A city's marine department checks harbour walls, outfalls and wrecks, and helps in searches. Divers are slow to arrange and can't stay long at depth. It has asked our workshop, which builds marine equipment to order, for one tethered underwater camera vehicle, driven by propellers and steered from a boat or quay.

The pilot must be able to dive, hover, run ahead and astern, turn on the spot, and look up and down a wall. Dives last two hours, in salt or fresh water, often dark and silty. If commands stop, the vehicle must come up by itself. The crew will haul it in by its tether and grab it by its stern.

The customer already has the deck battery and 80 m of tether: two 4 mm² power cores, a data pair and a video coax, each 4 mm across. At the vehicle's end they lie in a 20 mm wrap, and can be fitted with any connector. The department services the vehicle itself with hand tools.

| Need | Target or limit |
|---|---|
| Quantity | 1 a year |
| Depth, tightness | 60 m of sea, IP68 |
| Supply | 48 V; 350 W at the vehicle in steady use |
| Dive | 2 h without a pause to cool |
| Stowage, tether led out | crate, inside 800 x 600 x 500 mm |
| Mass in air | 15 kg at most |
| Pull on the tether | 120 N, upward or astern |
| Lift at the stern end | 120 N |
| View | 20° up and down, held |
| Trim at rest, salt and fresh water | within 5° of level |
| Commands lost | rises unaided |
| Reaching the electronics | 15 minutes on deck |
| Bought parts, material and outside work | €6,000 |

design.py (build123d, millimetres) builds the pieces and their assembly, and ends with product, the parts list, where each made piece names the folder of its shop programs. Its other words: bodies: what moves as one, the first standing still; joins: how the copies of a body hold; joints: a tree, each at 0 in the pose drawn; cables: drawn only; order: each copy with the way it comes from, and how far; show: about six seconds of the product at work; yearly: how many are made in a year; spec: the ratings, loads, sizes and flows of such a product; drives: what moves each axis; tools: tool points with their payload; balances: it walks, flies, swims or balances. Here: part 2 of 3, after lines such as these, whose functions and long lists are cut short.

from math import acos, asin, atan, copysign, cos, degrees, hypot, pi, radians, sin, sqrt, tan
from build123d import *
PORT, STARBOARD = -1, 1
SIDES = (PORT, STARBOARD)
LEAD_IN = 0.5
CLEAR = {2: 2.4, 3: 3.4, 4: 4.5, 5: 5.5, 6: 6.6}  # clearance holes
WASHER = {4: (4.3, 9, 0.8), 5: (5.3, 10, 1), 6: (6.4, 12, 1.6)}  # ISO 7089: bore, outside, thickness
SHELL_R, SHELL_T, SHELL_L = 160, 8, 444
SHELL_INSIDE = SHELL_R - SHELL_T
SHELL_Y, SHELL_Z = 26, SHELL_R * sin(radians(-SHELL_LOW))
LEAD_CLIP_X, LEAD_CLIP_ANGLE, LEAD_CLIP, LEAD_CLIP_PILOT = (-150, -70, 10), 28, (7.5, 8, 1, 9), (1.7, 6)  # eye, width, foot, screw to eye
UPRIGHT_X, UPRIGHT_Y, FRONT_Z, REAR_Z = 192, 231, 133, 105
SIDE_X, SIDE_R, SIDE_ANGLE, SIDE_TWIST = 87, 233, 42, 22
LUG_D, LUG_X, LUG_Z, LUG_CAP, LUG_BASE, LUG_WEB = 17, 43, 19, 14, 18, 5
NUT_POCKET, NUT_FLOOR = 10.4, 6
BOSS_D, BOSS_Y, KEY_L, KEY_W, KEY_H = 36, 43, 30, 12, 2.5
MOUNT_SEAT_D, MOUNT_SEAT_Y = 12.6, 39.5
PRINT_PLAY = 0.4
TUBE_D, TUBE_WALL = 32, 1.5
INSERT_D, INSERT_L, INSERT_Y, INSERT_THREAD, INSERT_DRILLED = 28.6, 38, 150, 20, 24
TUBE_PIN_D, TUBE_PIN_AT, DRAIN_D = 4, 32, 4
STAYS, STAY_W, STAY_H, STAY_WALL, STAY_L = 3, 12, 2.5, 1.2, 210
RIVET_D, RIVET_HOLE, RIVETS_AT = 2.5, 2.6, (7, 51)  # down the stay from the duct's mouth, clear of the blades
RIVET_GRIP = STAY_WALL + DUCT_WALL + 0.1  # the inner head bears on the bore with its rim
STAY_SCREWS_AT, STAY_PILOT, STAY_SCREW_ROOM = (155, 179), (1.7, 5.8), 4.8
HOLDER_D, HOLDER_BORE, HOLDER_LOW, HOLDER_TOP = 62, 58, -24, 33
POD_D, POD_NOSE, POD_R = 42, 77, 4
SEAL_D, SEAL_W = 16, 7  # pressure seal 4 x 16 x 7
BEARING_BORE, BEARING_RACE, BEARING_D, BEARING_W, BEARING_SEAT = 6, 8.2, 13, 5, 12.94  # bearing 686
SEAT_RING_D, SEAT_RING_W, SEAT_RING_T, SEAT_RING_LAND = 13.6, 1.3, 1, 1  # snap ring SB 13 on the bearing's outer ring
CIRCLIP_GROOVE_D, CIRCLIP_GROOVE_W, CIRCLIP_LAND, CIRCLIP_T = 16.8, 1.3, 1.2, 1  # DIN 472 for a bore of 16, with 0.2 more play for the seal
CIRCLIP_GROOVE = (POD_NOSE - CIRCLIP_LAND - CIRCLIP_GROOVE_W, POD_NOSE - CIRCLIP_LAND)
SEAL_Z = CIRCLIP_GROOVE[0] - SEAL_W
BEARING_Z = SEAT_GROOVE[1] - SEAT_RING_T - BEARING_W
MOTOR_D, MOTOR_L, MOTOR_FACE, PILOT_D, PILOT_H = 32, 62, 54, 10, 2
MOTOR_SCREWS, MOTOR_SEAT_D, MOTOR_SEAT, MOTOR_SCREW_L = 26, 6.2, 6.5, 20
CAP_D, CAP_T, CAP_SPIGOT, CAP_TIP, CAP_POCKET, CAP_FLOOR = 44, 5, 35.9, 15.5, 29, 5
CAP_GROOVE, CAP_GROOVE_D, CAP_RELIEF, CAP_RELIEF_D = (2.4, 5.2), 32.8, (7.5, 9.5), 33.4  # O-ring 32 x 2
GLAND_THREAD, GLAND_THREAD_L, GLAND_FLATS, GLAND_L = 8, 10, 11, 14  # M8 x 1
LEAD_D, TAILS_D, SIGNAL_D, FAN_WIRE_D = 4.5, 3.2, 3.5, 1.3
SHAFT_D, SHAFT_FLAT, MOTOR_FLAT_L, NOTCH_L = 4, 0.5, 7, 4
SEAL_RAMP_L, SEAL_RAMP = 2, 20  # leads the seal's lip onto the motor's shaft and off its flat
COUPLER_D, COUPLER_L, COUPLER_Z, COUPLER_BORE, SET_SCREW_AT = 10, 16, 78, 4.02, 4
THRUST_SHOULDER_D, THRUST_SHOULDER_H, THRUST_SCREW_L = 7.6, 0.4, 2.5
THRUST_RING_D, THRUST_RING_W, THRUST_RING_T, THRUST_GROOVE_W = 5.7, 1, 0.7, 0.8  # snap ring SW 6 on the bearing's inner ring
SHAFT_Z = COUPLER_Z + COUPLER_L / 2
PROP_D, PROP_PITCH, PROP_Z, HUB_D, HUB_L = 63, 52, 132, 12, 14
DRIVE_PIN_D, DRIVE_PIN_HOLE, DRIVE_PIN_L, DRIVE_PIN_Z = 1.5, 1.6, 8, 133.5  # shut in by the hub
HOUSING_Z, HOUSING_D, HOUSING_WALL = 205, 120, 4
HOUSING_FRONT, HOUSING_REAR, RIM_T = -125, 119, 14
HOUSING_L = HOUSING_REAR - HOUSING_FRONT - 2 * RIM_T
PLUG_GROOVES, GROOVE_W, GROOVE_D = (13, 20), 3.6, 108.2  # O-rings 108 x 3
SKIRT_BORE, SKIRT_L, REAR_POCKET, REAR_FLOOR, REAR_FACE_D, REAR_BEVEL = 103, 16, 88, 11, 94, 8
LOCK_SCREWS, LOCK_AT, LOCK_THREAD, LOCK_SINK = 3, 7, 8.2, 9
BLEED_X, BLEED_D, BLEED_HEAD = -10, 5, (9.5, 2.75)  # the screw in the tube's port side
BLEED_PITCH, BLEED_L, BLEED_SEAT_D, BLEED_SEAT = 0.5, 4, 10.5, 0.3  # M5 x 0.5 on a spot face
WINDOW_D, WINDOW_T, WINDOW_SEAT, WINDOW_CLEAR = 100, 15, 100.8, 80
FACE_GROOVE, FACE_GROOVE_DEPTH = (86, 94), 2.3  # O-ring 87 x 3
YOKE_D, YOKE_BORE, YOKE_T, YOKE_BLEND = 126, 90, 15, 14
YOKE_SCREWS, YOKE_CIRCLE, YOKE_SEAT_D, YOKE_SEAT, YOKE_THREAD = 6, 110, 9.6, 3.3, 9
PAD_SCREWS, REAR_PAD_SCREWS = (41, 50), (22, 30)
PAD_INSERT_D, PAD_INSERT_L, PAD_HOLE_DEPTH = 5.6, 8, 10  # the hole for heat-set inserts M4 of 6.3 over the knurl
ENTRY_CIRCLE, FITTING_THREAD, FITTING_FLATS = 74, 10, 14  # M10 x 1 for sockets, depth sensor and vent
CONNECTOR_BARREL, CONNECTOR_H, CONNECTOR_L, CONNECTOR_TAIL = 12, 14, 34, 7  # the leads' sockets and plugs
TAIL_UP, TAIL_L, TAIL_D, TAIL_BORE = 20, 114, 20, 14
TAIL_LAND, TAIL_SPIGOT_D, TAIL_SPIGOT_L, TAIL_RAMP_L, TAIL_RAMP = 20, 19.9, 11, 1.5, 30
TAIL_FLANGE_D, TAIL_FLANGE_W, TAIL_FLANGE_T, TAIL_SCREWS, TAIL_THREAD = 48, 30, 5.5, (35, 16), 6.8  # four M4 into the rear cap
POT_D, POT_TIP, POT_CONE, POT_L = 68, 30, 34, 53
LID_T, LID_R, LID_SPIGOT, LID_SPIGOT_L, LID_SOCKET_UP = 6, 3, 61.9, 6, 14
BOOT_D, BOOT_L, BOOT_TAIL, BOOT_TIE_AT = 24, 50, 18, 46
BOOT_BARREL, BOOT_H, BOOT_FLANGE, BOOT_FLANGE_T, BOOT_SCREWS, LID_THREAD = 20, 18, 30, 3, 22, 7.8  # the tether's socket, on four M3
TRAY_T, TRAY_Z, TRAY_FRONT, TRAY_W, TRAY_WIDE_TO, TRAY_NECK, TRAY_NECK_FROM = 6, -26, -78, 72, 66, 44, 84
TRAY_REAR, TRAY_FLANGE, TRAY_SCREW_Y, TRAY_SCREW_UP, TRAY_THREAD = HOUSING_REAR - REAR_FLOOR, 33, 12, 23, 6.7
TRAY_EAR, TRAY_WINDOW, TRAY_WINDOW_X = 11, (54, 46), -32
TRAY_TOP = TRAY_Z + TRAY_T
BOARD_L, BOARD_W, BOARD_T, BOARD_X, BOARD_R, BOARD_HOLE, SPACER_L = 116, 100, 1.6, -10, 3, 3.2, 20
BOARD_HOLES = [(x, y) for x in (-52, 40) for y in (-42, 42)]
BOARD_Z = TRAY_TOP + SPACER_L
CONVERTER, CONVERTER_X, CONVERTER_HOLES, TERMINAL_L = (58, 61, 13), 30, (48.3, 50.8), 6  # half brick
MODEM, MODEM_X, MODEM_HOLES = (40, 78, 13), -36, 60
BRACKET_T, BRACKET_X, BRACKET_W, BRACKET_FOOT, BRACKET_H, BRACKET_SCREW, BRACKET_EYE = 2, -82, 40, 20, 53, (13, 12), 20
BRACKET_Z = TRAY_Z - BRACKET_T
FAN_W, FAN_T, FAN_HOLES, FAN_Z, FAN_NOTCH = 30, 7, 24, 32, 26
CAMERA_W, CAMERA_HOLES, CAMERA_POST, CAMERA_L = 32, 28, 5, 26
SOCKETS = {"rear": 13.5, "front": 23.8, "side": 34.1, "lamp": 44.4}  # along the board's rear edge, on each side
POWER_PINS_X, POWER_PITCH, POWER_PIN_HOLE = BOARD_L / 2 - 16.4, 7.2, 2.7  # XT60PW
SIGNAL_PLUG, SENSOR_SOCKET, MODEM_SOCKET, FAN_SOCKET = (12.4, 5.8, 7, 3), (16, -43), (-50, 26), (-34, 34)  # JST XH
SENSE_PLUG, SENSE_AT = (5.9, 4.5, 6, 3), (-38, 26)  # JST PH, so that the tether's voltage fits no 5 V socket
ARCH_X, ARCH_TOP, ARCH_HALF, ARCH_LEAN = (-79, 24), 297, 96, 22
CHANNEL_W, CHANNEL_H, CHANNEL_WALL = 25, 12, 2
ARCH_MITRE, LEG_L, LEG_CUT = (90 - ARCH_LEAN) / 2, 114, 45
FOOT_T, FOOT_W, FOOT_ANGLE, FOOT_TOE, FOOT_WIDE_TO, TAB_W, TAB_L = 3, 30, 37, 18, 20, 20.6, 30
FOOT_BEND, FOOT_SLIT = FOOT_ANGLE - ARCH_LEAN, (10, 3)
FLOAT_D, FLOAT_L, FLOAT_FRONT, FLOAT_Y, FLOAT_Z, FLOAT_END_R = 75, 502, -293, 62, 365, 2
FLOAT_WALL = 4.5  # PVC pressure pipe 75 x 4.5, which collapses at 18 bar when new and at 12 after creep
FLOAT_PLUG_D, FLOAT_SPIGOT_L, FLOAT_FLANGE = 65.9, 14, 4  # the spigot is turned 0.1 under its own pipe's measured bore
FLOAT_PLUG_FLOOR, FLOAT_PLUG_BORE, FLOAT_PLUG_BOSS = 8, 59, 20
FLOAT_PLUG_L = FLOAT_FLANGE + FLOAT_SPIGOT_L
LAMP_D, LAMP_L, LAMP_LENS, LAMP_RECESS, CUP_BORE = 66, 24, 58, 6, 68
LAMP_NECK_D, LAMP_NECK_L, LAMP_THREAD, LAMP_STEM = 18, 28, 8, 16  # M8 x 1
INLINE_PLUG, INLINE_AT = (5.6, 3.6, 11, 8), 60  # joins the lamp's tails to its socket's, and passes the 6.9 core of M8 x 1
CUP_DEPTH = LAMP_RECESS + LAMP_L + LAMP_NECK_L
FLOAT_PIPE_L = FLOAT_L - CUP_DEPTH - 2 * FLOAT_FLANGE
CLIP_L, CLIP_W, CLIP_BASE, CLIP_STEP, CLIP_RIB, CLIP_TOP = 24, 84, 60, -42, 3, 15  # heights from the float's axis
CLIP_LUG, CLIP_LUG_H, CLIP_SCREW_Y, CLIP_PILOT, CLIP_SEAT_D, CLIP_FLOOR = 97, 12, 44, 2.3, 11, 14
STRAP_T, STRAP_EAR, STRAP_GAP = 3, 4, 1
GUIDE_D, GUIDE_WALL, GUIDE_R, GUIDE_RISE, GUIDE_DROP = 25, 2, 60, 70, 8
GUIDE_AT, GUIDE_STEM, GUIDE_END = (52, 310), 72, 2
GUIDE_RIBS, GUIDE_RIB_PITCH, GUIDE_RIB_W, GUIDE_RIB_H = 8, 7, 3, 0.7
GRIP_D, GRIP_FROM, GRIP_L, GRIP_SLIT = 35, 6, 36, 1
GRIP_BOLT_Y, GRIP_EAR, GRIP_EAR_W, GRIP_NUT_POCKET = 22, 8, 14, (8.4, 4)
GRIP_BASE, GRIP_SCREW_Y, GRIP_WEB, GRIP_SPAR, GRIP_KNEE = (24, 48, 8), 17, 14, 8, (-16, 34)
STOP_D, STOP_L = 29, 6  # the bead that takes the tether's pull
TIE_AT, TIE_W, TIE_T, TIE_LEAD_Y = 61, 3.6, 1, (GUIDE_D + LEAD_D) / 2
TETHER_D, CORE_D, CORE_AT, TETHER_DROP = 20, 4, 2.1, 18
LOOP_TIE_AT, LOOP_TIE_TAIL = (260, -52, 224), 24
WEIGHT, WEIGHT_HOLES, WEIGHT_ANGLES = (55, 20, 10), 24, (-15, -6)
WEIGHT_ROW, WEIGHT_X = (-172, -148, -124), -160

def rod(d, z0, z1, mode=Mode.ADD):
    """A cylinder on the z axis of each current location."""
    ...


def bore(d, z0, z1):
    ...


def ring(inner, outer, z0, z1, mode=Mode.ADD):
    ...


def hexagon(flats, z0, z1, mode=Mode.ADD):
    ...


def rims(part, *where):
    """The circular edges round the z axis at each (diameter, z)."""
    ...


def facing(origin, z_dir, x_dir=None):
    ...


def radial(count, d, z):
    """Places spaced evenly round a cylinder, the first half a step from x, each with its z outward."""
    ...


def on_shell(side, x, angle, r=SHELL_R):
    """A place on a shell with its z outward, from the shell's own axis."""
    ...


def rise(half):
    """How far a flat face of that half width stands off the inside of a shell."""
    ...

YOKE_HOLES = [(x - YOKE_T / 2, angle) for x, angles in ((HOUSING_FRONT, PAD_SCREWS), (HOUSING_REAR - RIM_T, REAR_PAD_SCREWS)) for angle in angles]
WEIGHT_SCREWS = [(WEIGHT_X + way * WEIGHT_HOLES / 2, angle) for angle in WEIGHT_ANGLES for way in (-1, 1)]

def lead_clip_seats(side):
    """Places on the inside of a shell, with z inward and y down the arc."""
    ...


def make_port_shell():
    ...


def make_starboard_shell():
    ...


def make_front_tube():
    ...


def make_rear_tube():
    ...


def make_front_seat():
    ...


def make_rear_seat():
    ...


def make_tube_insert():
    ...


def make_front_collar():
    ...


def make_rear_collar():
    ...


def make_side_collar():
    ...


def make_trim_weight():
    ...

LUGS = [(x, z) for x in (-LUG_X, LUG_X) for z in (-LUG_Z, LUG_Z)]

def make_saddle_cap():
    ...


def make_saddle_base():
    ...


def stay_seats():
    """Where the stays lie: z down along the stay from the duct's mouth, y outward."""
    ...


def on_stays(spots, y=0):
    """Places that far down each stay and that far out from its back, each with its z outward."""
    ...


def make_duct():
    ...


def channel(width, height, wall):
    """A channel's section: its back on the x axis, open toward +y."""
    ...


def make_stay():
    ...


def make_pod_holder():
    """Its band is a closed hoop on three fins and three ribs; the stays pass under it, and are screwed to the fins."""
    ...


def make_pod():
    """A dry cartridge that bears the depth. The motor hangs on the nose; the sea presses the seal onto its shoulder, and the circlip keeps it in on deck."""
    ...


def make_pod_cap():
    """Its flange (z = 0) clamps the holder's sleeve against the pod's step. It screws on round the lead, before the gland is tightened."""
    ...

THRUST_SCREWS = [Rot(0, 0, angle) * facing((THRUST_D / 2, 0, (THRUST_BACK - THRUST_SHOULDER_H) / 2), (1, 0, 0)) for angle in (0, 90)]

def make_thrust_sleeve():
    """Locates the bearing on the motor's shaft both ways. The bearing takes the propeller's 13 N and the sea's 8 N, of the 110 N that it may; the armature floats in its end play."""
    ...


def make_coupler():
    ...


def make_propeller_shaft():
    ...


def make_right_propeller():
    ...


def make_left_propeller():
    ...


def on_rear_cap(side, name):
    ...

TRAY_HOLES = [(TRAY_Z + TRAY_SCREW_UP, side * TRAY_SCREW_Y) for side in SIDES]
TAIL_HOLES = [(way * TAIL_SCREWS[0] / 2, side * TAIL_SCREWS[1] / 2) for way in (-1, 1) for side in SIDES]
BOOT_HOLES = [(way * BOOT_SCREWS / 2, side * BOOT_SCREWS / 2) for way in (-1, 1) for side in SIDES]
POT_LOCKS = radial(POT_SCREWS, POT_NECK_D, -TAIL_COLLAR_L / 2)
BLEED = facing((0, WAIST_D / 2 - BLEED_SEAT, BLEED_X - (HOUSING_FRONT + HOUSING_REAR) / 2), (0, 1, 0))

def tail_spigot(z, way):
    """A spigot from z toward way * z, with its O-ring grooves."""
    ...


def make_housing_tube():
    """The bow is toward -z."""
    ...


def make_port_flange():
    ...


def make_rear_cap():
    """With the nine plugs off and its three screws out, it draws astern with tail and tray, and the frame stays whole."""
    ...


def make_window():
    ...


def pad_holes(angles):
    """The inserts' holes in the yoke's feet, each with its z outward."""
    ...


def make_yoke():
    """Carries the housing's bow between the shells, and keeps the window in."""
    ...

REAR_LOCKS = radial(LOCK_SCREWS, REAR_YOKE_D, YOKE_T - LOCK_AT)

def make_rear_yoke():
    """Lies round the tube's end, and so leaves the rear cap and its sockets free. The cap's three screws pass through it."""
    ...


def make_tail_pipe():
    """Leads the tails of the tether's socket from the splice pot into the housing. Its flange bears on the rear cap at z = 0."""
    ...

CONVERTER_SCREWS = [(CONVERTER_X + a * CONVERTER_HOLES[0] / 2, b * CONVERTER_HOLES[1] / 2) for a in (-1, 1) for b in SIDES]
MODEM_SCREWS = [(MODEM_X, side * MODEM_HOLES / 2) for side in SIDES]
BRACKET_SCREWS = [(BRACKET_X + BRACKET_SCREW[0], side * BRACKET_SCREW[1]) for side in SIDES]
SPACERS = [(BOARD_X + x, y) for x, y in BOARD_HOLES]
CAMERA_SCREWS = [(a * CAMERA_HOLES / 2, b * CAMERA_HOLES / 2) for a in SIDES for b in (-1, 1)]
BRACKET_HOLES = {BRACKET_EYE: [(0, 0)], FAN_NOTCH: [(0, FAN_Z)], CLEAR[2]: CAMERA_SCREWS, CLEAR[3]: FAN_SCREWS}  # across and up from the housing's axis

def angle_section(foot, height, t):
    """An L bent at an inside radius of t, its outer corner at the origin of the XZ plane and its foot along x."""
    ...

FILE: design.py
def tray_plan(rear):
    half = [(TRAY_FRONT, -TRAY_W / 2), (TRAY_WIDE_TO, -TRAY_W / 2), (TRAY_NECK_FROM, -TRAY_NECK / 2), (rear, -TRAY_NECK / 2)]
    with BuildSketch() as plan:
        Polygon(*half, *[(x, -y) for x, y in reversed(half)], align=None)
        for x, y in SPACERS[1::2]:
            with Locations((x, 0)):
                SlotCenterToCenter(2 * y, TRAY_EAR, rotation=90)
        fillet(plan.vertices().filter_by(lambda v: v.X < rear and abs(v.Y) < TRAY_W / 2 + 1), 3)
        with Locations((TRAY_WINDOW_X, 0)):
            RectangleRounded(*TRAY_WINDOW, 4, mode=Mode.SUBTRACT)
    return plan.sketch


def make_tray():
    """Carries the electronics, and draws out with the rear cap. Bedded in thermal paste, it leads the converter's heat into the wetted cap at 1.5 K/W."""
    section, plan = Pos(TRAY_REAR, 0, 0) * angle_section(TRAY_FRONT - TRAY_REAR, TRAY_FLANGE, TRAY_T), tray_plan(TRAY_REAR)
    with BuildPart() as part:
        extrude(section, TRAY_W, both=True)
        extrude(plan, TRAY_FLANGE, mode=Mode.INTERSECT)
        with Locations(*CONVERTER_SCREWS, *MODEM_SCREWS):
            bore(CLEAR[3], 0, TRAY_T)
        with Locations(*SPACERS, *BRACKET_SCREWS):
            bore(3, 0, TRAY_T)
        with Locations(*[facing((TRAY_REAR, side * TRAY_SCREW_Y, TRAY_SCREW_UP), (1, 0, 0)) for side in SIDES]):
            bore(CLEAR[4], -TRAY_T, 0)
    return part.part


def make_camera_bracket():
    """Screwed under the tray's front edge; it carries the camera in front and the fan behind."""
    section = angle_section(BRACKET_FOOT, BRACKET_H, BRACKET_T)
    with BuildPart() as part:
        extrude(section, BRACKET_W / 2, both=True)
        with Locations(*[(x - BRACKET_X, y) for x, y in BRACKET_SCREWS]):
            bore(CLEAR[3], 0, BRACKET_T)
        with Locations(facing((0, 0, -BRACKET_Z), (1, 0, 0), (0, 1, 0))):
            for d, holes in BRACKET_HOLES.items():
                with Locations(*holes):
                    bore(d, 0, BRACKET_T)
    return part.part


def make_control_board():
    with BuildPart() as part:
        with BuildSketch():
            RectangleRounded(BOARD_L, BOARD_W, BOARD_R)
            with Locations(*BOARD_HOLES):
                Circle(BOARD_HOLE / 2, mode=Mode.SUBTRACT)
            with Locations(*[(POWER_PINS_X, side * POWER_PITCH / 2) for side in SIDES]):
                Circle(POWER_PIN_HOLE / 2, mode=Mode.SUBTRACT)
        extrude(amount=BOARD_T)
    return part.part


# Arches, floats and tether guide


def mitre(z, angle, way):
    """Saws off the end of a channel toward way * z, so that its flanges are shorter than its back."""
    split(bisect_by=Plane(origin=(0, 0, z), z_dir=(0, sin(radians(angle)), way * cos(radians(angle)))), keep=Keep.BOTTOM)


BEAM_HOLES = (-FLOAT_Y, -GRIP_SCREW_Y, GRIP_SCREW_Y, FLOAT_Y)


def make_arch_beam():
    section = Pos(0, 0, -ARCH_HALF) * channel(CHANNEL_W, CHANNEL_H, CHANNEL_WALL)
    with BuildPart() as part:
        extrude(section, 2 * ARCH_HALF)
        for way in (-1, 1):
            mitre(way * ARCH_HALF, ARCH_MITRE, way)
        with Locations(*[facing((0, 0, z), (0, 1, 0)) for z in BEAM_HOLES]):
            bore(CLEAR[5], 0, CHANNEL_WALL)
    return part.part


def make_arch_leg():
    section = channel(CHANNEL_W, CHANNEL_H, CHANNEL_WALL)
    with BuildPart() as part:
        extrude(section, LEG_L)
        mitre(0, ARCH_MITRE, -1)
        mitre(LEG_L, LEG_CUT, 1)
    return part.part


def foot_knee():
    """How far above its bolt a foot's top face meets the inside of the leg's back."""
    lean, foot = radians(ARCH_LEAN), radians(FOOT_ANGLE)
    y, z = SHELL_Y + (SHELL_R + FOOT_T) * cos(foot), SHELL_Z + (SHELL_R + FOOT_T) * sin(foot)
    return ((ARCH_HALF - y) * cos(lean) + (ARCH_TOP - z) * sin(lean) - CHANNEL_WALL) / sin(lean - foot)


def make_arch_foot():
    """Lies on the shell at z = 0; its tab is welded into the leg."""
    knee, bend = Vector(foot_knee(), FOOT_T), radians(FOOT_BEND)
    along, under = Vector(cos(bend), sin(bend)), Vector(sin(bend), -cos(bend))
    heel, tip = Vector(knee.X + FOOT_T * tan(bend / 2), 0), knee + along * TAB_L
    with BuildPart() as part:
        with BuildSketch(Plane.XZ) as section:
            Polygon((-FOOT_TOE, 0), heel, tip + under * FOOT_T, tip, knee, (-FOOT_TOE, FOOT_T), align=None)
            fillet(section.vertices().sort_by_distance(knee)[0], FOOT_T)
            fillet(section.vertices().sort_by_distance(heel)[0], 2 * FOOT_T)
        extrude(amount=TAB_W / 2, both=True)
        with BuildSketch():
            with Locations((-FOOT_TOE, 0)):
                RectangleRounded(FOOT_TOE + FOOT_WIDE_TO, FOOT_W, 2, align=(Align.MIN, Align.CENTER))
        extrude(amount=FOOT_T)
        bore(CLEAR[5], 0, FOOT_T)
        with BuildSketch():
            with Locations((-FOOT_TOE, 0)):
                SlotOverall(2 * FOOT_SLIT[0], FOOT_SLIT[1])
        extrude(amount=FOOT_T, mode=Mode.SUBTRACT)
    return part.part


def make_float_clip():
    """The float's axis is z, and y points up."""
    floor, step, side = ARCH_TOP - FLOAT_Z, CLIP_STEP, CLIP_W / 2
    half = [(CLIP_BASE / 2, floor), (CLIP_BASE / 2, floor + 8), (side - 2, step - CLIP_RIB), (side + CLIP_RIB, step - CLIP_RIB), (side + CLIP_RIB, step), (side, step),
            (side, CLIP_TOP - CLIP_LUG_H - CLIP_RIB), (CLIP_LUG / 2, CLIP_TOP - CLIP_LUG_H), (CLIP_LUG / 2, CLIP_TOP)]
    with BuildPart() as part:
        with BuildSketch():
            Polygon(*half, *[(-x, y) for x, y in reversed(half)], align=None)
            Circle(FLOAT_D / 2, mode=Mode.SUBTRACT)
            with Locations((0, CLIP_TOP / 2)):
                Trapezoid(FLOAT_D + 1, CLIP_TOP, 90 - degrees(atan(LEAD_IN / CLIP_TOP)), rotation=180, mode=Mode.SUBTRACT)
            for way in (-1, 1):  # lightening windows
                Polygon(*[(way * x, y) for x, y in ((10, floor + 5), (CLIP_BASE / 2 - 4, floor + 5), (side - 4, step), (side - 4, -18), (28, -32), (10, -42))][::way], align=None, mode=Mode.SUBTRACT)
        extrude(amount=CLIP_L / 2, both=True)
        with Locations(facing((0, floor, 0), (0, 1, 0))):
            bore(CLEAR[5], 0, CLIP_FLOOR)
            bore(CLIP_SEAT_D, CLIP_FLOOR, -floor)
        with Locations(*[facing((way * CLIP_SCREW_Y, CLIP_TOP, 0), (0, 1, 0)) for way in (-1, 1)]):
            bore(CLIP_PILOT, 1.5 - CLIP_LUG_H, 0)
    return part.part


def make_clip_strap():
    ear = CLIP_TOP + STRAP_GAP
    with BuildPart() as part:
        with BuildSketch():
            Circle(FLOAT_D / 2 + STRAP_T)
            with Locations((0, ear)):
                Rectangle(CLIP_LUG, FLOAT_D, align=(Align.CENTER, Align.MIN), mode=Mode.INTERSECT)
                Rectangle(CLIP_LUG, STRAP_EAR, align=(Align.CENTER, Align.MIN))
            Circle(FLOAT_D / 2, mode=Mode.SUBTRACT)
        extrude(amount=CLIP_L / 2, both=True)
        with Locations(*[facing((way * CLIP_SCREW_Y, ear, 0), (0, 1, 0)) for way in (-1, 1)]):
            bore(CLEAR[3], 0, STRAP_EAR)
    return part.part


def make_float_pipe():
    with BuildPart() as part:
        ring(FLOAT_D - 2 * FLOAT_WALL, FLOAT_D, 0, FLOAT_PIPE_L)
    return part.part


def float_end(thread):
    """Its flange stops on the pipe's end, where the sea presses it. Tapped, so that a socket or lamp is changed from outside."""
    with BuildPart() as part:
        rod(FLOAT_D, -FLOAT_FLANGE, 0)
        rod(FLOAT_PLUG_D, -FLOAT_PLUG_L, 0)
        chamfer(rims(part, (FLOAT_PLUG_D, -FLOAT_PLUG_L)), 1)
        ring(FLOAT_PLUG_BOSS, FLOAT_PLUG_BORE, -FLOAT_PLUG_L, -FLOAT_PLUG_FLOOR, Mode.SUBTRACT)
        bore(thread, -FLOAT_PLUG_L, 0)
    return part.part


def make_float_plug():
    """Carries a bulkhead socket like those in the rear cap, so that no moulded plug has to pass through the float."""
    plug_end = float_end(FITTING_THREAD)
    with BuildPart() as part:
        add(plug_end)
        fillet(rims(part, (FLOAT_D, 0)), FLOAT_END_R)
    return part.part


def make_lamp_cup():
    """A float's front plug, drawn out into a flooded hood round the lamp. The pipe is too long to be bored for it, so there is a flush seam"""
    plug_end = float_end(LAMP_THREAD)
    with BuildPart() as part:
        add(plug_end)
        ring(CUP_BORE, FLOAT_D, 0, CUP_DEPTH)
        chamfer(rims(part, (CUP_BORE, CUP_DEPTH), (FLOAT_D, CUP_DEPTH)), LEAD_IN)
    return part.part


def guide_line():
    """The guide's centre line from its lower mouth, in the XZ plane."""
    with BuildLine(Plane.XZ) as line:
        stem = PolarLine((0, 0), GUIDE_STEM, GUIDE_RISE)
        bend = JernArc(stem @ 1, stem % 1, GUIDE_R, -GUIDE_RISE - GUIDE_DROP)
        Line(bend @ 1, bend @ 1 + (bend % 1) * GUIDE_END)
    return line.wire()


GUIDE_WAY = Vector(cos(radians(GUIDE_RISE)), 0, sin(radians(GUIDE_RISE)))
GRIP_MID = GRIP_FROM + GRIP_L / 2


def make_tether_guide():
    """A ribbed elbow that belongs to the tether, whose wrap is potted into it, so that the plug takes no pull. The resin isn't drawn"""
    line, mouth = guide_line(), Plane(origin=(0, 0, 0), z_dir=GUIDE_WAY, x_dir=(0, 1, 0))
    along = [1 - (k + 1) * GUIDE_RIB_PITCH / line.length for k in range(GUIDE_RIBS)]
    ribs = [Plane(origin=line @ t, z_dir=line % t, x_dir=(0, 1, 0)) for t in along]
    with BuildPart() as part:
        with BuildSketch(mouth):
            Circle(GUIDE_D / 2)
            Circle(GUIDE_D / 2 - GUIDE_WALL, mode=Mode.SUBTRACT)
        sweep(path=line)
        for seats, d, width in (([mouth.offset(GRIP_MID)], STOP_D, STOP_L), (ribs, GUIDE_D + 2 * GUIDE_RIB_H, GUIDE_RIB_W)):
            with BuildSketch(*seats):
                Circle(d / 2)
                Circle((GUIDE_D - GUIDE_WALL) / 2, mode=Mode.SUBTRACT)
            extrude(amount=width / 2, both=True)
    return part.part


GRIP = facing((GUIDE_AT[0] - ARCH_X[1], 0, GUIDE_AT[1] - ARCH_TOP), GUIDE_WAY, (0, 1, 0)) * Pos(0, 0, GRIP_MID)
GRIP_FEET = [x - ARCH_X[1] for x in ARCH_X]
GRIP_FOOT_HOLES = [(x, side * GRIP_SCREW_Y) for x in GRIP_FEET for side in SIDES]


def grip_bolts(way):
    """Where the collar's bolts leave the half toward way * y, with z outward."""
    return [facing((side * GRIP_BOLT_Y, way * (GRIP_SLIT / 2 + GRIP_EAR), 0), (0, way, 0), (1, 0, 0)) for side in SIDES]


def grip_half(way, ear):
    """Half of the collar round the guide, before its bore."""
    split_face = Plane.XZ.offset(-way * GRIP_SLIT / 2)
    with BuildPart() as part:
        rod(GRIP_D, -GRIP_L / 2, GRIP_L / 2)
        split(bisect_by=split_face, keep=Keep.BOTTOM if way > 0 else Keep.TOP)
        with BuildSketch(split_face):
            SlotCenterToCenter(2 * GRIP_BOLT_Y, GRIP_EAR_W)
        extrude(amount=-way * ear)
        with Locations(*grip_bolts(way)):
            bore(CLEAR[5], -GRIP_EAR, ear)
    return part.part


def grip_bore():
    """The bore, with the groove for the guide's bead."""
    bore(GUIDE_D, -GRIP_L, GRIP_L)
    bore(STOP_D + PRINT_PLAY, -(STOP_L + PRINT_PLAY) / 2, (STOP_L + PRINT_PLAY) / 2)


def make_tether_clamp():
    """Stands on both arches, so that the tether's pull bends their beams and doesn't twist them. At 120 N its web carries 8 MPa."""
    length, width, height = GRIP_BASE
    flats, depth = GRIP_NUT_POCKET
    half, heel = GRIP * grip_half(1, GRIP_EAR + depth), length / 2 - 2
    on_collar = [(GRIP * Pos(0, d / 2, way * GRIP_L / 2)).position for d, way in ((GUIDE_D, -1), (GUIDE_D, 1), (GRIP_D, 1))]
    with BuildPart() as part:
        with BuildSketch():
            with Locations(*[(x, 0) for x in GRIP_FEET]):
                RectangleRounded(length, width, 4)
        extrude(amount=height)
        with BuildSketch(Plane.XZ):
            Polygon((GRIP_KNEE[0], 0), (heel, 0), (heel, height), *[(spot.X, spot.Z) for spot in on_collar], GRIP_KNEE, align=None)
        extrude(amount=GRIP_WEB / 2, both=True)
        with BuildSketch(Plane.XZ):
            Polygon((GRIP_FEET[0], 0), (GRIP_KNEE[0], 0), GRIP_KNEE, (GRIP_FEET[0], height), align=None)
        extrude(amount=GRIP_SPAR / 2, both=True)
        add(half)
        with Locations(GRIP):
            grip_bore()
        with BuildSketch(*[Plane(GRIP * place) for place in grip_bolts(1)]):
            RegularPolygon(flats / 2, 6, major_radius=False, rotation=30)
        extrude(amount=2 * depth, mode=Mode.SUBTRACT)
        with Locations(*GRIP_FOOT_HOLES):
            bore(CLEAR[5], 0, height)
    return part.part


def make_clamp_cap():
    """With it and the plug off, the tether comes away whole."""
    half = grip_half(-1, GRIP_EAR)
    with BuildPart() as part:
        add(half)
        grip_bore()
    return part.part


# Bought units


def make_motor_case():
    """Its face is z = 0."""
    with BuildPart() as part:
        rod(MOTOR_D, -MOTOR_L, 0)
        rod(PILOT_D - 0.03, 0, PILOT_H)
        chamfer(rims(part, (MOTOR_D, 0), (MOTOR_D, -MOTOR_L)), LEAD_IN)
        bore(22, 12 - MOTOR_L, -7)
        bore(SHAFT_D + 0.1, 3 - MOTOR_L, PILOT_H)
        with GridLocations(MOTOR_SCREWS, 0, 2, 1):
            bore(3, -5, 0)
        with Locations(*[(way * 2, 0, -MOTOR_L - 2) for way in (-1, 1)]):
            Box(0.6, 3, 4)  # terminals
    return part.part


def make_motor_rotor():
    tip, slope = SHAFT_Z - MOTOR_FACE, tan(radians(SEAL_RAMP))
    flat, heel = SHAFT_D / 2 - SHAFT_FLAT, tip - MOTOR_FLAT_L
    with BuildPart() as part:
        rod(SHAFT_D, 3.1 - MOTOR_L, tip - SEAL_RAMP_L)
        with Locations((0, 0, tip - SEAL_RAMP_L / 2)):
            Cone(SHAFT_D / 2, SHAFT_D / 2 - SEAL_RAMP_L * slope, SEAL_RAMP_L)
        rod(21, 20 - MOTOR_L, -9)
        rod(10, 12.1 - MOTOR_L, -7.1)
        with BuildSketch(Plane.XZ):
            Polygon((flat, heel), (flat + SEAL_RAMP_L * slope, heel - SEAL_RAMP_L), (SHAFT_D, tip), (flat, tip), align=None)
        extrude(amount=SHAFT_D, both=True, mode=Mode.SUBTRACT)
    return part.part


def make_shaft_seal():
    """Its open side faces the sea, which presses the lip onto the shaft."""
    with BuildPart() as part:
        ring(SHAFT_D, SEAL_D, 0, SEAL_W)
        bore(9, 0, 0.5)  # its back stands clear of the bearing's inner ring
        bore(11.5, SEAL_W - 2, SEAL_W)
        ring(7, 11.5, 2, SEAL_W, Mode.SUBTRACT)
    return part.part


def make_circlip():
    """As it sits in its groove."""
    with BuildPart() as part:
        with BuildSketch():
            Circle(CIRCLIP_GROOVE_D / 2)
            with Locations((0.4, 0)):
                Circle(6.8, mode=Mode.SUBTRACT)
            with Locations((5.4, -3.4), (5.4, 3.4)):
                Circle(1.9)
                Circle(0.85, mode=Mode.SUBTRACT)
            Rectangle(SEAL_D, 3.4, align=(Align.MIN, Align.CENTER), mode=Mode.SUBTRACT)
        extrude(amount=CIRCLIP_T)
    return part.part


def snap_ring(inner, outer, thickness):
    """A plain open ring without lugs, as it sits in its groove."""
    with BuildPart() as part:
        ring(inner, outer, 0, thickness)
        Box(outer, outer / 8, 2 * thickness, align=(Align.MIN, Align.CENTER, Align.CENTER), mode=Mode.SUBTRACT)
    return part.part


def make_gland():
    """Its flange, with an O-ring, bears at z = 0; its cap nut squeezes a rubber sleeve on the lead."""
    with BuildPart() as part:
        rod(GLAND_THREAD, -GLAND_THREAD_L, 0)
        rod(GLAND_FLATS - 2, 0, GLAND_L)
        fillet(rims(part, (GLAND_FLATS - 2, GLAND_L)), 1.5)
        hexagon(GLAND_FLATS, 0, 4)
        hexagon(GLAND_FLATS, 6, GLAND_L - 3)
        bore(LEAD_D + 0.5, -GLAND_THREAD_L, GLAND_L)
    return part.part


def cap_fitting(length):
    with BuildPart() as part:
        rod(FITTING_THREAD, -REAR_FLOOR, 0)
        hexagon(FITTING_FLATS, 0, 6)
        rod(12, 6, length)
        chamfer(rims(part, (12, length)), 1)
        bore(4, length - 3, length)
    return part.part


def make_vent_plug():
    return cap_fitting(16)


def make_depth_sensor():
    return cap_fitting(10)


def socket_barrel(barrel, foot, height):
    """A socket's threaded barrel. Its contacts are moulded in, so that it holds the depth with no plug on."""
    rod(barrel, foot, height)
    bore(barrel - 4, height - 7, height)
    with Locations((barrel / 2 - 2, 0, height - 3.5)):
        Box(2, 1.5, 7)  # key


def wet_plug(sleeve, barrel, height, length, tail):
    """Moulded onto its cable; its fluted sleeve screws onto the socket's barrel by hand."""
    with BuildPart() as part:
        rod(sleeve, 6, height + 6)
        with PolarLocations(sleeve / 2 + 0.6, 8):
            bore(2, 6, height + 6)
        bore(barrel, 6, height)
        rod(barrel - 4.2, height - 6.8, height)
        with Locations((barrel / 2 - 2, 0, height - 3.5)):
            Box(2.2, 1.7, 7, mode=Mode.SUBTRACT)  # keyway
        with Locations((0, 0, (height + length - 2) / 2)):
            Cone(sleeve / 2 - 1, tail / 2, length - height - 14)
        rod(tail, length - 8, length)
    return part.part


def make_bulkhead_socket():
    """Its hexagon, with an O-ring, bears at z = 0."""
    with BuildPart() as part:
        rod(FITTING_THREAD, -REAR_FLOOR, 0)
        hexagon(FITTING_FLATS, 0, 5)
        socket_barrel(CONNECTOR_BARREL, 5, CONNECTOR_H)
    return part.part


def make_cable_plug():
    return wet_plug(CONNECTOR_BARREL + 3, CONNECTOR_BARREL, CONNECTOR_H, CONNECTOR_L, CONNECTOR_TAIL)


def make_tether_socket():
    """Its flange bears at z = 0, and is screwed down, so that the plug's sleeve can't turn it."""
    with BuildPart() as part:
        with BuildSketch():
            RectangleRounded(BOOT_FLANGE, BOOT_FLANGE, (BOOT_FLANGE - BOOT_SCREWS) / 2)
            with Locations(*BOOT_HOLES):
                Circle(CLEAR[3] / 2, mode=Mode.SUBTRACT)
        extrude(amount=BOOT_FLANGE_T)
        tail_spigot(0, -1)
        chamfer(rims(part, (TAIL_SPIGOT_D, -TAIL_SPIGOT_L)), LEAD_IN)
        socket_barrel(BOOT_BARREL, BOOT_FLANGE_T, BOOT_H)
    return part.part


def make_tether_plug():
    return wet_plug(BOOT_D, BOOT_BARREL, BOOT_H, BOOT_L, BOOT_TAIL)


def make_boot_tie():
    with BuildPart() as part:
        ring(BOOT_TAIL, BOOT_TAIL + 2 * TIE_T, -TIE_W / 2, TIE_W / 2)
        with Locations(((BOOT_TAIL + TIE_T) / 2, 0, 0)):
            Box(4.5, 5, TIE_W + 2, align=(Align.MIN, Align.CENTER, Align.CENTER))
    return part.part


def make_loop_tie():
    """Drawn tight round the two power cores; its tail is left on."""
    with BuildPart() as part:
        with BuildSketch():
            SlotCenterToCenter(2 * CORE_AT, CORE_D + 2 * TIE_T)
            SlotCenterToCenter(2 * CORE_AT, CORE_D, mode=Mode.SUBTRACT)
            with Locations((CORE_AT + CORE_D / 2, 0)):
                Rectangle(LOOP_TIE_TAIL, TIE_T, align=(Align.MIN, Align.CENTER))
        extrude(amount=TIE_W / 2, both=True)
        with Locations((CORE_AT + (CORE_D + TIE_T) / 2, 0, 0)):
            Box(4.5, 5, TIE_W + 2, align=(Align.MIN, Align.CENTER, Align.CENTER))
    return part.part


def make_lamp():
    """Its neck bears on the cup's floor at z = 0; the sea cools its back."""
    face = LAMP_NECK_L + LAMP_L
    with BuildPart() as part:
        rod(LAMP_D, LAMP_NECK_L, face)
        rod(LAMP_NECK_D, 0, LAMP_NECK_L)
        rod(LAMP_THREAD, -LAMP_STEM, 0)
        bore(LAMP_LENS, face - 1.5, face)
        with PolarLocations((LAMP_D + LAMP_LENS) / 4, 2):
            bore(2.5, face - 3, face)  # for a face spanner
        with PolarLocations(18, 6):
            with Locations((0, 0, face - 2.5)):
                Cone(3, 8, 2, mode=Mode.SUBTRACT)
    return part.part

def module(size, holes, terminals):
    """A potted module with tapped holes in its base plate."""
    with BuildPart() as part:
        with BuildSketch():
            RectangleRounded(size[0], size[1], 2)
        extrude(amount=size[2])
        if terminals:
            with Locations((size[0] / 2, 0, 2)):
                Box(TERMINAL_L, size[1] - 8, size[2] - 3, align=(Align.MIN, Align.CENTER, Align.MIN))
        with Locations(*holes):
            bore(3, 0, 7)
    return part.part


def make_converter():
    return module(CONVERTER, [(x - CONVERTER_X, y) for x, y in CONVERTER_SCREWS], True)


def make_tether_modem():
    return module(MODEM, [(x - MODEM_X, y) for x, y in MODEM_SCREWS], False)


def make_camera():
    """Its posts stand on z = 0, and it looks along +z."""
    with BuildPart() as part:
        with Locations(*CAMERA_SCREWS):
            rod(4, 0, CAMERA_POST)
            bore(2, 0, CAMERA_POST)
        with Locations((0, 0, CAMERA_POST)):
            Box(CAMERA_W, CAMERA_W, 2, align=(Align.CENTER, Align.CENTER, Align.MIN))
            Box(18, 18, 7, align=(Align.CENTER, Align.CENTER, Align.MIN))
        rod(12, CAMERA_POST, CAMERA_L - 5)
        rod(17, CAMERA_L - 5, CAMERA_L)
        bore(11, CAMERA_L - 1, CAMERA_L)
    return part.part


def make_fan():
    with BuildPart() as part:
        with BuildSketch():
            RectangleRounded(FAN_W, FAN_W, 3)
            Circle(FAN_W / 2 - 1, mode=Mode.SUBTRACT)
            Circle(FAN_W / 4)
            with PolarLocations(0, 7):
                Rectangle(FAN_W / 2 - 0.5, 1, align=(Align.MIN, Align.CENTER))
            with GridLocations(FAN_HOLES, FAN_HOLES, 2, 2):
                Circle(1.6, mode=Mode.SUBTRACT)
        extrude(amount=FAN_T)
    return part.part


def socket(width, height, depth, _):
    """A keyed header; its mouth is at z = 0, and it lies on y = 0."""
    with BuildPart() as part:
        Box(width, height, depth, align=(Align.CENTER, Align.MIN, Align.MAX))
        with Locations((0, 0.8, 0)):
            Box(width - 1.6, height - 1.6, depth - 2, align=(Align.CENTER, Align.MIN, Align.MAX), mode=Mode.SUBTRACT)
        with Locations((1, 0.8, 0)):
            Box(1, 1, depth - 2, align=(Align.CENTER, Align.MIN, Align.MAX))
    return part.part


def plug(width, height, depth, length):
    with BuildPart() as part:
        with Locations((0, 0.85, 0)):
            Box(width - 1.7, height - 1.7, depth - 2.2, align=(Align.CENTER, Align.MIN, Align.MAX))
        with Locations((1, 0.8, 0)):
            Box(1.2, 1.1, depth, align=(Align.CENTER, Align.MIN, Align.MAX), mode=Mode.SUBTRACT)
        with Locations((0, 0.2, 0)):
            Box(width - 0.6, height, length, align=(Align.CENTER, Align.MIN, Align.MIN))
    return part.part


def block(size):
    with BuildPart() as part:
        with BuildSketch():
            RectangleRounded(size[0], size[1], 1.5)
        extrude(amount=size[2])
    return part.part


def make_lead_clip():
    """A P-clip; its screw is on the z axis."""
    eye, width, foot, reach = LEAD_CLIP
    with BuildPart() as part:
        with BuildSketch(Plane.YZ):
            Polygon((-width / 2, 0), (reach, 0), (reach, foot), (-width / 2, foot), align=None)
            with Locations((reach, eye / 2)):
                Circle(eye / 2)
                Circle(LEAD_D / 2, mode=Mode.SUBTRACT)
        extrude(amount=width / 2, both=True)
        bore(CLEAR[2], 0, foot)
    return part.part


def make_cable_tie():
    """Drawn tight round the guide and both lamp leads."""
    r, lean = GUIDE_D / 2, acos((GUIDE_D - LEAD_D) / 2 / TIE_LEAD_Y)
    with BuildPart() as part:
        with BuildSketch():
            for more, mode in ((TIE_T, Mode.ADD), (0, Mode.SUBTRACT)):
                quarter = [((r + more) * cos(lean), (r + more) * sin(lean)), (TIE_LEAD_Y + (LEAD_D / 2 + more) * cos(lean), (LEAD_D / 2 + more) * sin(lean))]
                half = [*[(x, -y) for x, y in quarter], *quarter[::-1]]
                Polygon(*half, *[(-x, -y) for x, y in half], align=None, mode=mode)
                Circle(r + more, mode=mode)
                with GridLocations(2 * TIE_LEAD_Y, 0, 2, 1):
                    Circle(LEAD_D / 2 + more, mode=mode)
        extrude(amount=TIE_W / 2, both=True)
        with Locations((0, -r - TIE_T / 2, 0)):
            Box(5, 4.5, TIE_W + 2, align=(Align.CENTER, Align.MAX, Align.CENTER))
    return part.part


def make_spacer():
    with BuildPart() as part:
        hexagon(5.5, 0, SPACER_L)
        rod(3, -6, 0)
        bore(3, SPACER_L - 8, SPACER_L)
    return part.part


# Standard parts


def screw(d, length, head_d, head_h, dome=0, key=0, tip=0):
    """A headed screw with a hexagon socket of that key, or else a cross recess."""
    with BuildPart() as part:
        rod(head_d, 0, head_h)
        if dome:
            fillet(rims(part, (head_d, head_h)), dome)
        rod(d, tip - length, 0)
        if tip:
            with Locations((0, 0, tip / 2 - length)):
                Cone(0.1 * d, d / 2, tip)
        if key:
            hexagon(key, head_h * 0.4, head_h, Mode.SUBTRACT)
        else:
            with Locations((0, 0, head_h)):
                Box(d, d / 5, head_h, mode=Mode.SUBTRACT)
                Box(d / 5, d, head_h, mode=Mode.SUBTRACT)
    return part.part


def button_screw(d, length):
    head_d, head_h, key = {4: (7.6, 2.2, 2.5), 5: (9.5, 2.75, 3), 6: (10.5, 3.3, 4)}[d]
    return screw(d, length, head_d, head_h, 0.85 * head_h, key)


def cap_screw(d, length):
    head_d, key = {2: (3.8, 1.5), 3: (5.5, 2.5), 4: (7, 3)}[d]
    return screw(d, length, head_d, d, 0, key)


def pan_screw(d, length):
    head_d, head_h = {3: (5.6, 2.4), 4: (8, 3.1), 6: (12, 4.6)}[d]
    return screw(d, length, head_d, head_h, 0.55 * head_h)


def tapping_screw(d, length):
    return screw(d, length, 1.9 * d, 0.83 * d, 0.35 * d, tip=0.8 * d)


def countersunk_screw(d, length):
    with BuildPart() as part:
        rod(d, -length, 0)
        Cone(d / 2, 1.12 * d, 0.62 * d, align=(Align.CENTER, Align.CENTER, Align.MAX))
        hexagon(0.625 * d, -0.4 * d, 0, Mode.SUBTRACT)
    return part.part


def set_screw(d, length):
    with BuildPart() as part:
        rod(d, -length, 0)
        chamfer(rims(part, (d, -length)), 0.12 * d)
        hexagon(d / 2, -0.4 * d, 0, Mode.SUBTRACT)
    return part.part


def nut(d):
    """A locknut with a nylon ring."""
    flats, height, overall = {3: (5.5, 2.4, 4), 4: (7, 3.2, 5), 5: (8, 4.7, 6.2), 6: (10, 5.2, 7)}[d]
    with BuildPart() as part:
        hexagon(flats, 0, height)
        rod(0.9 * flats, height, overall)
        bore(d, 0, overall)
    return part.part


def washer(inner, outer, thickness):
    with BuildPart() as part:
        ring(inner, outer, 0, thickness)
    return part.part


def make_yoke_insert():
    """Drawn at its hole's size; its knurl, 6.3 across, is melted into the yoke"""
    with BuildPart() as part:
        ring(4, PAD_INSERT_D, -PAD_INSERT_L, 0)
    return part.part


def make_rivet():
    """As set, with a head at each end."""
    with BuildPart() as part:
        rod(RIVET_D, -RIVET_GRIP, 0)
        for z, way in ((0, 1), (-RIVET_GRIP, -1)):
            rod(1.75 * RIVET_D, z, z + way * 0.6 * RIVET_D)
            fillet(rims(part, (1.75 * RIVET_D, z + way * 0.6 * RIVET_D)), 0.55 * RIVET_D)
    return part.part


def dowel(d, length):
    with BuildPart() as part:
        rod(d, 0, length)
        chamfer(part.edges().filter_by(GeomType.CIRCLE), 0.1 * d)
    return part.part


def o_ring(inner, cord):
    with BuildPart() as part:
        Torus((inner + cord) / 2, cord / 2)
    return part.part


# Where things stand

FLIP = Rot(180, 0, 0)
SHELLS = {side: Pos(0, side * SHELL_Y, SHELL_Z) for side in SIDES}


def upright(side, x, z):
    return facing((x, side * UPRIGHT_Y, z), (0, 0, 1), (-side, 0, 0))


def sideways(side):
    spot = Plane(SHELLS[side] * on_shell(side, SIDE_X, SIDE_ANGLE, SIDE_R))
    return facing(spot.origin, (-1, 0, 0), spot.z_dir.cross(Vector(1, 0, 0)))


# name, side, saddle's place, turn of the stays in the saddle, hand of the propeller
THRUSTERS = [
    ("front", PORT, upright(PORT, -UPRIGHT_X, FRONT_Z), 0, 1),
    ("front", STARBOARD, upright(STARBOARD, -UPRIGHT_X, FRONT_Z), 180, -1),
    ("rear", PORT, upright(PORT, UPRIGHT_X, REAR_Z), 0, -1),
    ("rear", STARBOARD, upright(STARBOARD, UPRIGHT_X, REAR_Z), 180, 1),
    ("side", PORT, sideways(PORT), -SIDE_TWIST, 1),
    ("side", STARBOARD, sideways(STARBOARD), SIDE_TWIST, -1),
]
SADDLES = [place for _, _, place, _, _ in THRUSTERS]
CAGES = [place * Rot(0, 0, turn) for _, _, place, turn, _ in THRUSTERS]
POD_CAPS = [place * Pos(0, 0, HOLDER_LOW) for place in SADDLES]
COLLARS = [place * facing((0, BOSS_Y, 0), (0, 1, 0), (-1, 0, 0)) for place in SADDLES]
MOTOR_SEATS = [place * Pos(way * MOTOR_SCREWS / 2, 0, POD_NOSE - MOTOR_SEAT) for place in CAGES for way in (-1, 1)]
SET_SCREWS = [place * facing((SHAFT_D / 2 - SHAFT_FLAT + 4, 0, COUPLER_Z + z), (1, 0, 0)) for place in SADDLES for z in (SET_SCREW_AT, COUPLER_L - SET_SCREW_AT)]
SLEEVE_SCREWS = [place * Pos(0, 0, BEARING_Z) * screw_at for place in SADDLES for screw_at in THRUST_SCREWS]
MOUNT_SEATS = [place * facing((0, MOUNT_SEAT_Y, 0), (0, -1, 0)) for place in SADDLES]
NUT_SEATS = [place * facing((x, NUT_FLOOR, z), (0, 1, 0), (0, 0, 1)) for place in SADDLES for x, z in LUGS]
INSERTS = [facing((x, side * INSERT_Y, z), (0, side, 0), (1, 0, 0)) for x, z in ((-UPRIGHT_X, FRONT_Z), (UPRIGHT_X, REAR_Z)) for side in SIDES]
TUBE_SEATS = [Pos(x, side * SHELL_Y, z) * Rot(0, 0, 90 - 90 * side) for x, z in ((-UPRIGHT_X, FRONT_Z), (UPRIGHT_X, REAR_Z)) for side in SIDES]

AXIS = Pos(0, 0, HOUSING_Z)
BOW = AXIS * facing((HOUSING_FRONT, 0, 0), (-1, 0, 0), (0, 0, 1))
STERN = AXIS * facing((HOUSING_REAR, 0, 0), (1, 0, 0), (0, 0, 1))
HOUSING = STERN * Pos(0, 0, -RIM_T - HOUSING_L / 2)
REAR_YOKE = STERN * Pos(0, 0, -RIM_T - YOKE_T)
YOKE_SEATS = [BOW * place * Pos(0, 0, YOKE_T - YOKE_SEAT) for place in PolarLocations(YOKE_CIRCLE / 2, YOKE_SCREWS, start_angle=30)] + [REAR_YOKE * place for place in REAR_LOCKS]
BOW_LOCKS = [BOW * place for place in radial(LOCK_SCREWS, HOUSING_D, -RIM_T - LOCK_AT)]
PAD_INSERTS = [yoke * place * Pos(0, 0, -0.1) for yoke, angles in ((BOW, PAD_SCREWS), (REAR_YOKE, REAR_PAD_SCREWS)) for place in pad_holes(angles)]
SHELL_SEATS = [SHELLS[side] * on_shell(side, x, angle) for side in SIDES for x, angle in YOKE_HOLES]
TAIL = STERN * Pos(TAIL_UP, 0, 0)
TAIL_SEATS = [TAIL * Pos(x, y, TAIL_FLANGE_T) for x, y in TAIL_HOLES]
POT = TAIL * Pos(0, 0, TAIL_L)
POT_SEATS = [POT * place for place in POT_LOCKS]
BOOT = POT * Pos(LID_SOCKET_UP, 0, POT_L + LID_T)
SPIGOTS = [TAIL * FLIP, POT, BOOT * FLIP]
TRAY = AXIS * Pos(0, 0, TRAY_Z)
TRAY_SEATS = [STERN * Pos(x, y, -REAR_FLOOR - TRAY_T) * FLIP for x, y in TRAY_HOLES]
DECK = AXIS * Pos(0, 0, TRAY_TOP)
BOARD = AXIS * Pos(BOARD_X, 0, BOARD_Z)
CAMERA = AXIS * facing((BRACKET_X, 0, 0), (-1, 0, 0), (0, -1, 0))
FAN = CAMERA * Pos(0, FAN_Z, -BRACKET_T - FAN_T)
LEADS = [(name, side) for name in SOCKETS for side in SIDES]
BULKHEADS = [STERN * Pos(*on_rear_cap(side, name)) for name, side in LEADS]
LEAD_SOCKETS = [BOARD * facing((BOARD_L / 2, side * SOCKETS[name], BOARD_T), (1, 0, 0), (0, 1, 0)) for name, side in LEADS]
POWER_SOCKET = BOARD * facing((BOARD_L / 2, 0, BOARD_T), (1, 0, 0), (0, 1, 0))
SIGNAL_SOCKETS = [BOARD * Pos(x, y - SIGNAL_PLUG[1] / 2, BOARD_T + SIGNAL_PLUG[2]) for x, y in (SENSOR_SOCKET, MODEM_SOCKET, FAN_SOCKET)]
SENSE_SOCKET = BOARD * Pos(SENSE_AT[0], SENSE_AT[1] - SENSE_PLUG[1] / 2, BOARD_T + SENSE_PLUG[2])

BEAMS = [facing((x, 0, ARCH_TOP), (0, 1, 0), (1, 0, 0)) for x in ARCH_X]
LEGS = [facing((x, side * ARCH_HALF, ARCH_TOP), (0, side * sin(radians(ARCH_LEAN)), -cos(radians(ARCH_LEAN))), (side, 0, 0)) for x in ARCH_X for side in SIDES]
FEET = [SHELLS[side] * on_shell(side, x, FOOT_ANGLE) * Rot(0, 0, -side * 90) for x in ARCH_X for side in SIDES]
CLIPS = [facing((x, side * FLOAT_Y, FLOAT_Z), (1, 0, 0), (0, 1, 0)) for x in ARCH_X for side in SIDES]
FLOATS = [facing((FLOAT_FRONT, side * FLOAT_Y, FLOAT_Z), (1, 0, 0), (0, 1, 0)) for side in SIDES]
FRONT_PLUGS = [place * Pos(0, 0, CUP_DEPTH) * FLIP for place in FLOATS]
REAR_PLUGS = [place * Pos(0, 0, FLOAT_L) for place in FLOATS]
INLINES = [place * Pos(0, -INLINE_PLUG[1] / 2, -INLINE_AT) for place in REAR_PLUGS]
CLAMP = Pos(ARCH_X[1], 0, ARCH_TOP)
GUIDE = Pos(GUIDE_AT[0], 0, GUIDE_AT[1])
STEM = GUIDE * facing((0, 0, 0), GUIDE_WAY, (0, 1, 0))
GLANDS = [cap * Pos(0, 0, -CAP_T) * FLIP for cap in POD_CAPS]

# M5 bolts with their grips: feet, clips, tether clamp and its collar
FOOT_BOLTS = [(place * Pos(0, 0, FOOT_T), FOOT_T + SHELL_T + rise(WASHER[5][1] / 2) + WASHER[5][2]) for place in FEET]
CLIP_BOLTS = [(Pos(x, side * FLOAT_Y, ARCH_TOP + CLIP_FLOOR), CLIP_FLOOR + CHANNEL_WALL) for x in ARCH_X for side in SIDES]
CLAMP_BOLTS = [(CLAMP * Pos(x, y, GRIP_BASE[2]), GRIP_BASE[2] + CHANNEL_WALL) for x, y in GRIP_FOOT_HOLES]
COLLAR_BOLTS = [(CLAMP * GRIP * place, 2 * GRIP_EAR + GRIP_SLIT) for place in grip_bolts(-1)]
SHORT_BOLTS, LONG_BOLTS = FOOT_BOLTS + CLAMP_BOLTS, CLIP_BOLTS + COLLAR_BOLTS
FRAME_NUTS = [place * Pos(0, 0, -grip) * Rot(180, 0, 30) for place, grip in SHORT_BOLTS + LONG_BOLTS]
SIDE_SEATS = [SHELLS[side] * on_shell(side, SIDE_X, SIDE_ANGLE, SHELL_INSIDE - rise(WASHER[6][1] / 2)) * FLIP for side in SIDES]
WEIGHTS = [SHELLS[side] * on_shell(side, WEIGHT_X, angle, SHELL_INSIDE - rise(WEIGHT[1] / 2)) for side in SIDES for angle in WEIGHT_ANGLES]
LEAD_CLIPS = {side: [SHELLS[side] * seat * Pos(0, 0, rise(LEAD_CLIP[3])) for seat in lead_clip_seats(side)] for side in SIDES}

if __name__ == "__main__":

    def copies(piece, places):
        return [place * piece for place in places]

    def on_washers(piece, size, seats):
        return copies(piece, [seat * Pos(0, 0, WASHER[size][2]) for seat in seats])

    def on_pods(piece, place=Location()):
        return copies(piece, [saddle * place for saddle in SADDLES])

    def on_cages(piece, places):
        return copies(piece, [cage * place for cage in CAGES for place in places])

    def on_ends(piece, places):
        return copies(piece, [end * place for end in (BOW, STERN) for place in places])

    def on_shells(piece, holes):
        return copies(piece, [SHELLS[side] * on_shell(side, x, angle) for side in SIDES for x, angle in holes])

    def propellers(piece, hand):
        return copies(piece, [place * Pos(0, 0, PROP_Z) for _, _, place, _, own in THRUSTERS if own == hand])

    assembly = Compound(children=[
        SHELLS[PORT] * make_port_shell(),  # Port shell-1
        SHELLS[STARBOARD] * make_starboard_shell(),  # Starboard shell-1
        Pos(-UPRIGHT_X, 0, FRONT_Z) * make_front_tube(),  # Front tube-1
        Pos(UPRIGHT_X, 0, REAR_Z) * make_rear_tube(),  # Rear tube-1
        *copies(make_front_seat(), TUBE_SEATS[:2]),  # Front seat
        *copies(make_rear_seat(), TUBE_SEATS[2:]),  # Rear seat
        *copies(make_tube_insert(), INSERTS),  # Tube insert
        *copies(dowel(TUBE_PIN_D, TUBE_D), [place * facing((-TUBE_D / 2, 0, -TUBE_PIN_AT), (1, 0, 0)) for place in INSERTS]),  # Tube pin
        *copies(make_front_collar(), COLLARS[0:2]),  # Front collar
        *copies(make_rear_collar(), COLLARS[2:4]),  # Rear collar
        *copies(make_side_collar(), COLLARS[4:6]),  # Side collar
        *copies(make_trim_weight(), WEIGHTS),  # Trim weight
        *on_shells(button_screw(5, 16), WEIGHT_SCREWS),  # Weight screw
        *copies(make_lead_clip(), LEAD_CLIPS[PORT] + LEAD_CLIPS[STARBOARD]),  # Lead clip
        *copies(tapping_screw(2.2, 6.5), [place * Pos(0, 0, LEAD_CLIP[2]) for side in SIDES for place in LEAD_CLIPS[side]]),  # Clip screw
        *on_pods(make_saddle_base()),  # Saddle base
        *on_pods(make_saddle_cap()),  # Saddle cap
        *copies(washer(*WASHER[6]), MOUNT_SEATS + SIDE_SEATS),  # Mount washer
        *on_washers(button_screw(6, 60), 6, MOUNT_SEATS[:4]),  # Mount screw
        *on_washers(button_screw(6, 55), 6, MOUNT_SEATS[4:]),  # Side screw
        *on_washers(nut(6), 6, SIDE_SEATS),  # Side nut
        *copies(pan_screw(6, 30), [place * facing((x, -LUG_CAP, z), (0, -1, 0)) for place in SADDLES for x, z in LUGS]),  # Saddle screw
        *copies(washer(*WASHER[6]), NUT_SEATS),  # Saddle washer
        *on_washers(nut(6), 6, NUT_SEATS),  # Saddle nut
        *copies(make_pod_holder(), CAGES),  # Pod holder
        *on_cages(make_stay(), stay_seats()),  # Stay
        *on_cages(tapping_screw(2.2, 6.5), on_stays(STAY_SCREWS_AT, STAY_WALL)),  # Stay screw
        *on_cages(make_rivet(), on_stays(RIVETS_AT, STAY_WALL)),  # Duct rivet
        *copies(make_duct(), CAGES),  # Duct
        *copies(make_pod(), CAGES),  # Pod
        *copies(make_pod_cap(), POD_CAPS),  # Pod cap
        *copies(o_ring(32, 2), [place * Pos(0, 0, sum(CAP_GROOVE) / 2) for place in POD_CAPS]),  # Pod O-ring
        *copies(make_gland(), GLANDS),  # Gland
        *on_cages(make_motor_case(), [Pos(0, 0, MOTOR_FACE)]),  # Motor case
        *on_pods(make_motor_rotor(), Pos(0, 0, MOTOR_FACE)),  # Motor rotor
        *copies(cap_screw(3, MOTOR_SCREW_L), MOTOR_SEATS),  # Motor screw
        *on_pods(washer(BEARING_RACE + 0.1, BEARING_D, BEARING_W), Pos(0, 0, BEARING_Z)),  # Bearing outer ring
        *on_pods(washer(BEARING_BORE, BEARING_RACE, BEARING_W), Pos(0, 0, BEARING_Z)),  # Bearing inner ring
        *on_pods(snap_ring(SEAT_RING_D - 2 * SEAT_RING_W, SEAT_RING_D, SEAT_RING_T), Pos(0, 0, BEARING_Z + BEARING_W)),  # Seat ring
        *on_pods(make_thrust_sleeve(), Pos(0, 0, BEARING_Z)),  # Thrust sleeve
        *copies(set_screw(2, THRUST_SCREW_L), SLEEVE_SCREWS),  # Sleeve screw
        *on_pods(snap_ring(THRUST_RING_D, THRUST_RING_D + 2 * THRUST_RING_W, THRUST_RING_T), Pos(0, 0, BEARING_Z + BEARING_W)),  # Sleeve ring
        *on_pods(make_shaft_seal(), Pos(0, 0, SEAL_Z)),  # Shaft seal
        *on_pods(make_circlip(), Pos(0, 0, CIRCLIP_GROOVE[1] - CIRCLIP_T)),  # Circlip
        *on_pods(make_coupler(), Pos(0, 0, COUPLER_Z)),  # Coupler
        *copies(set_screw(3, 4), SET_SCREWS),  # Set screw
        *on_pods(make_propeller_shaft(), Pos(0, 0, SHAFT_Z)),  # Propeller shaft
        *on_pods(dowel(DRIVE_PIN_D, DRIVE_PIN_L), facing((-DRIVE_PIN_L / 2, 0, DRIVE_PIN_Z), (1, 0, 0))),  # Drive pin
        *propellers(make_right_propeller(), 1),  # Right propeller
        *propellers(make_left_propeller(), -1),  # Left propeller
        *on_pods(nut(4), Pos(0, 0, PROP_Z + HUB_L)),  # Propeller nut
        HOUSING * make_housing_tube(),  # Housing tube-1
        HOUSING * BLEED * screw(BLEED_D, BLEED_L, *BLEED_HEAD, dome=2.3, key=3),  # Bleed screw-1
        BOW * make_port_flange(),  # Port flange-1
        STERN * make_rear_cap(),  # Rear cap-1
        BOW * make_window(),  # Window-1
        BOW * Pos(0, 0, -WINDOW_T - FACE_GROOVE_DEPTH / 2) * o_ring(87, 3),  # Window O-ring-1
        *on_ends(o_ring(108, 3), [Pos(0, 0, -RIM_T - at - GROOVE_W / 2) for at in PLUG_GROOVES]),  # Housing O-ring
        *copies(countersunk_screw(4, 10), BOW_LOCKS),  # Lock screw
        BOW * make_yoke(),  # Yoke-1
        REAR_YOKE * make_rear_yoke(),  # Rear yoke-1
        *copies(washer(*WASHER[4]), YOKE_SEATS),  # Yoke washer
        *on_washers(button_screw(4, 20), 4, YOKE_SEATS),  # Yoke screw
        *copies(make_yoke_insert(), PAD_INSERTS),  # Yoke insert
        *copies(washer(*WASHER[4]), SHELL_SEATS),  # Shell washer
        *on_washers(button_screw(4, 16), 4, SHELL_SEATS),  # Shell screw
        STERN * Pos(*on_rear_cap(PORT, "sensor")) * make_depth_sensor(),  # Depth sensor-1
        STERN * Pos(*on_rear_cap(STARBOARD, "sensor")) * make_vent_plug(),  # Vent plug-1
        *copies(make_bulkhead_socket(), BULKHEADS + REAR_PLUGS),  # Bulkhead socket
        *copies(make_cable_plug(), BULKHEADS + REAR_PLUGS),  # Cable plug
        TAIL * make_tail_pipe(),  # Tail pipe-1
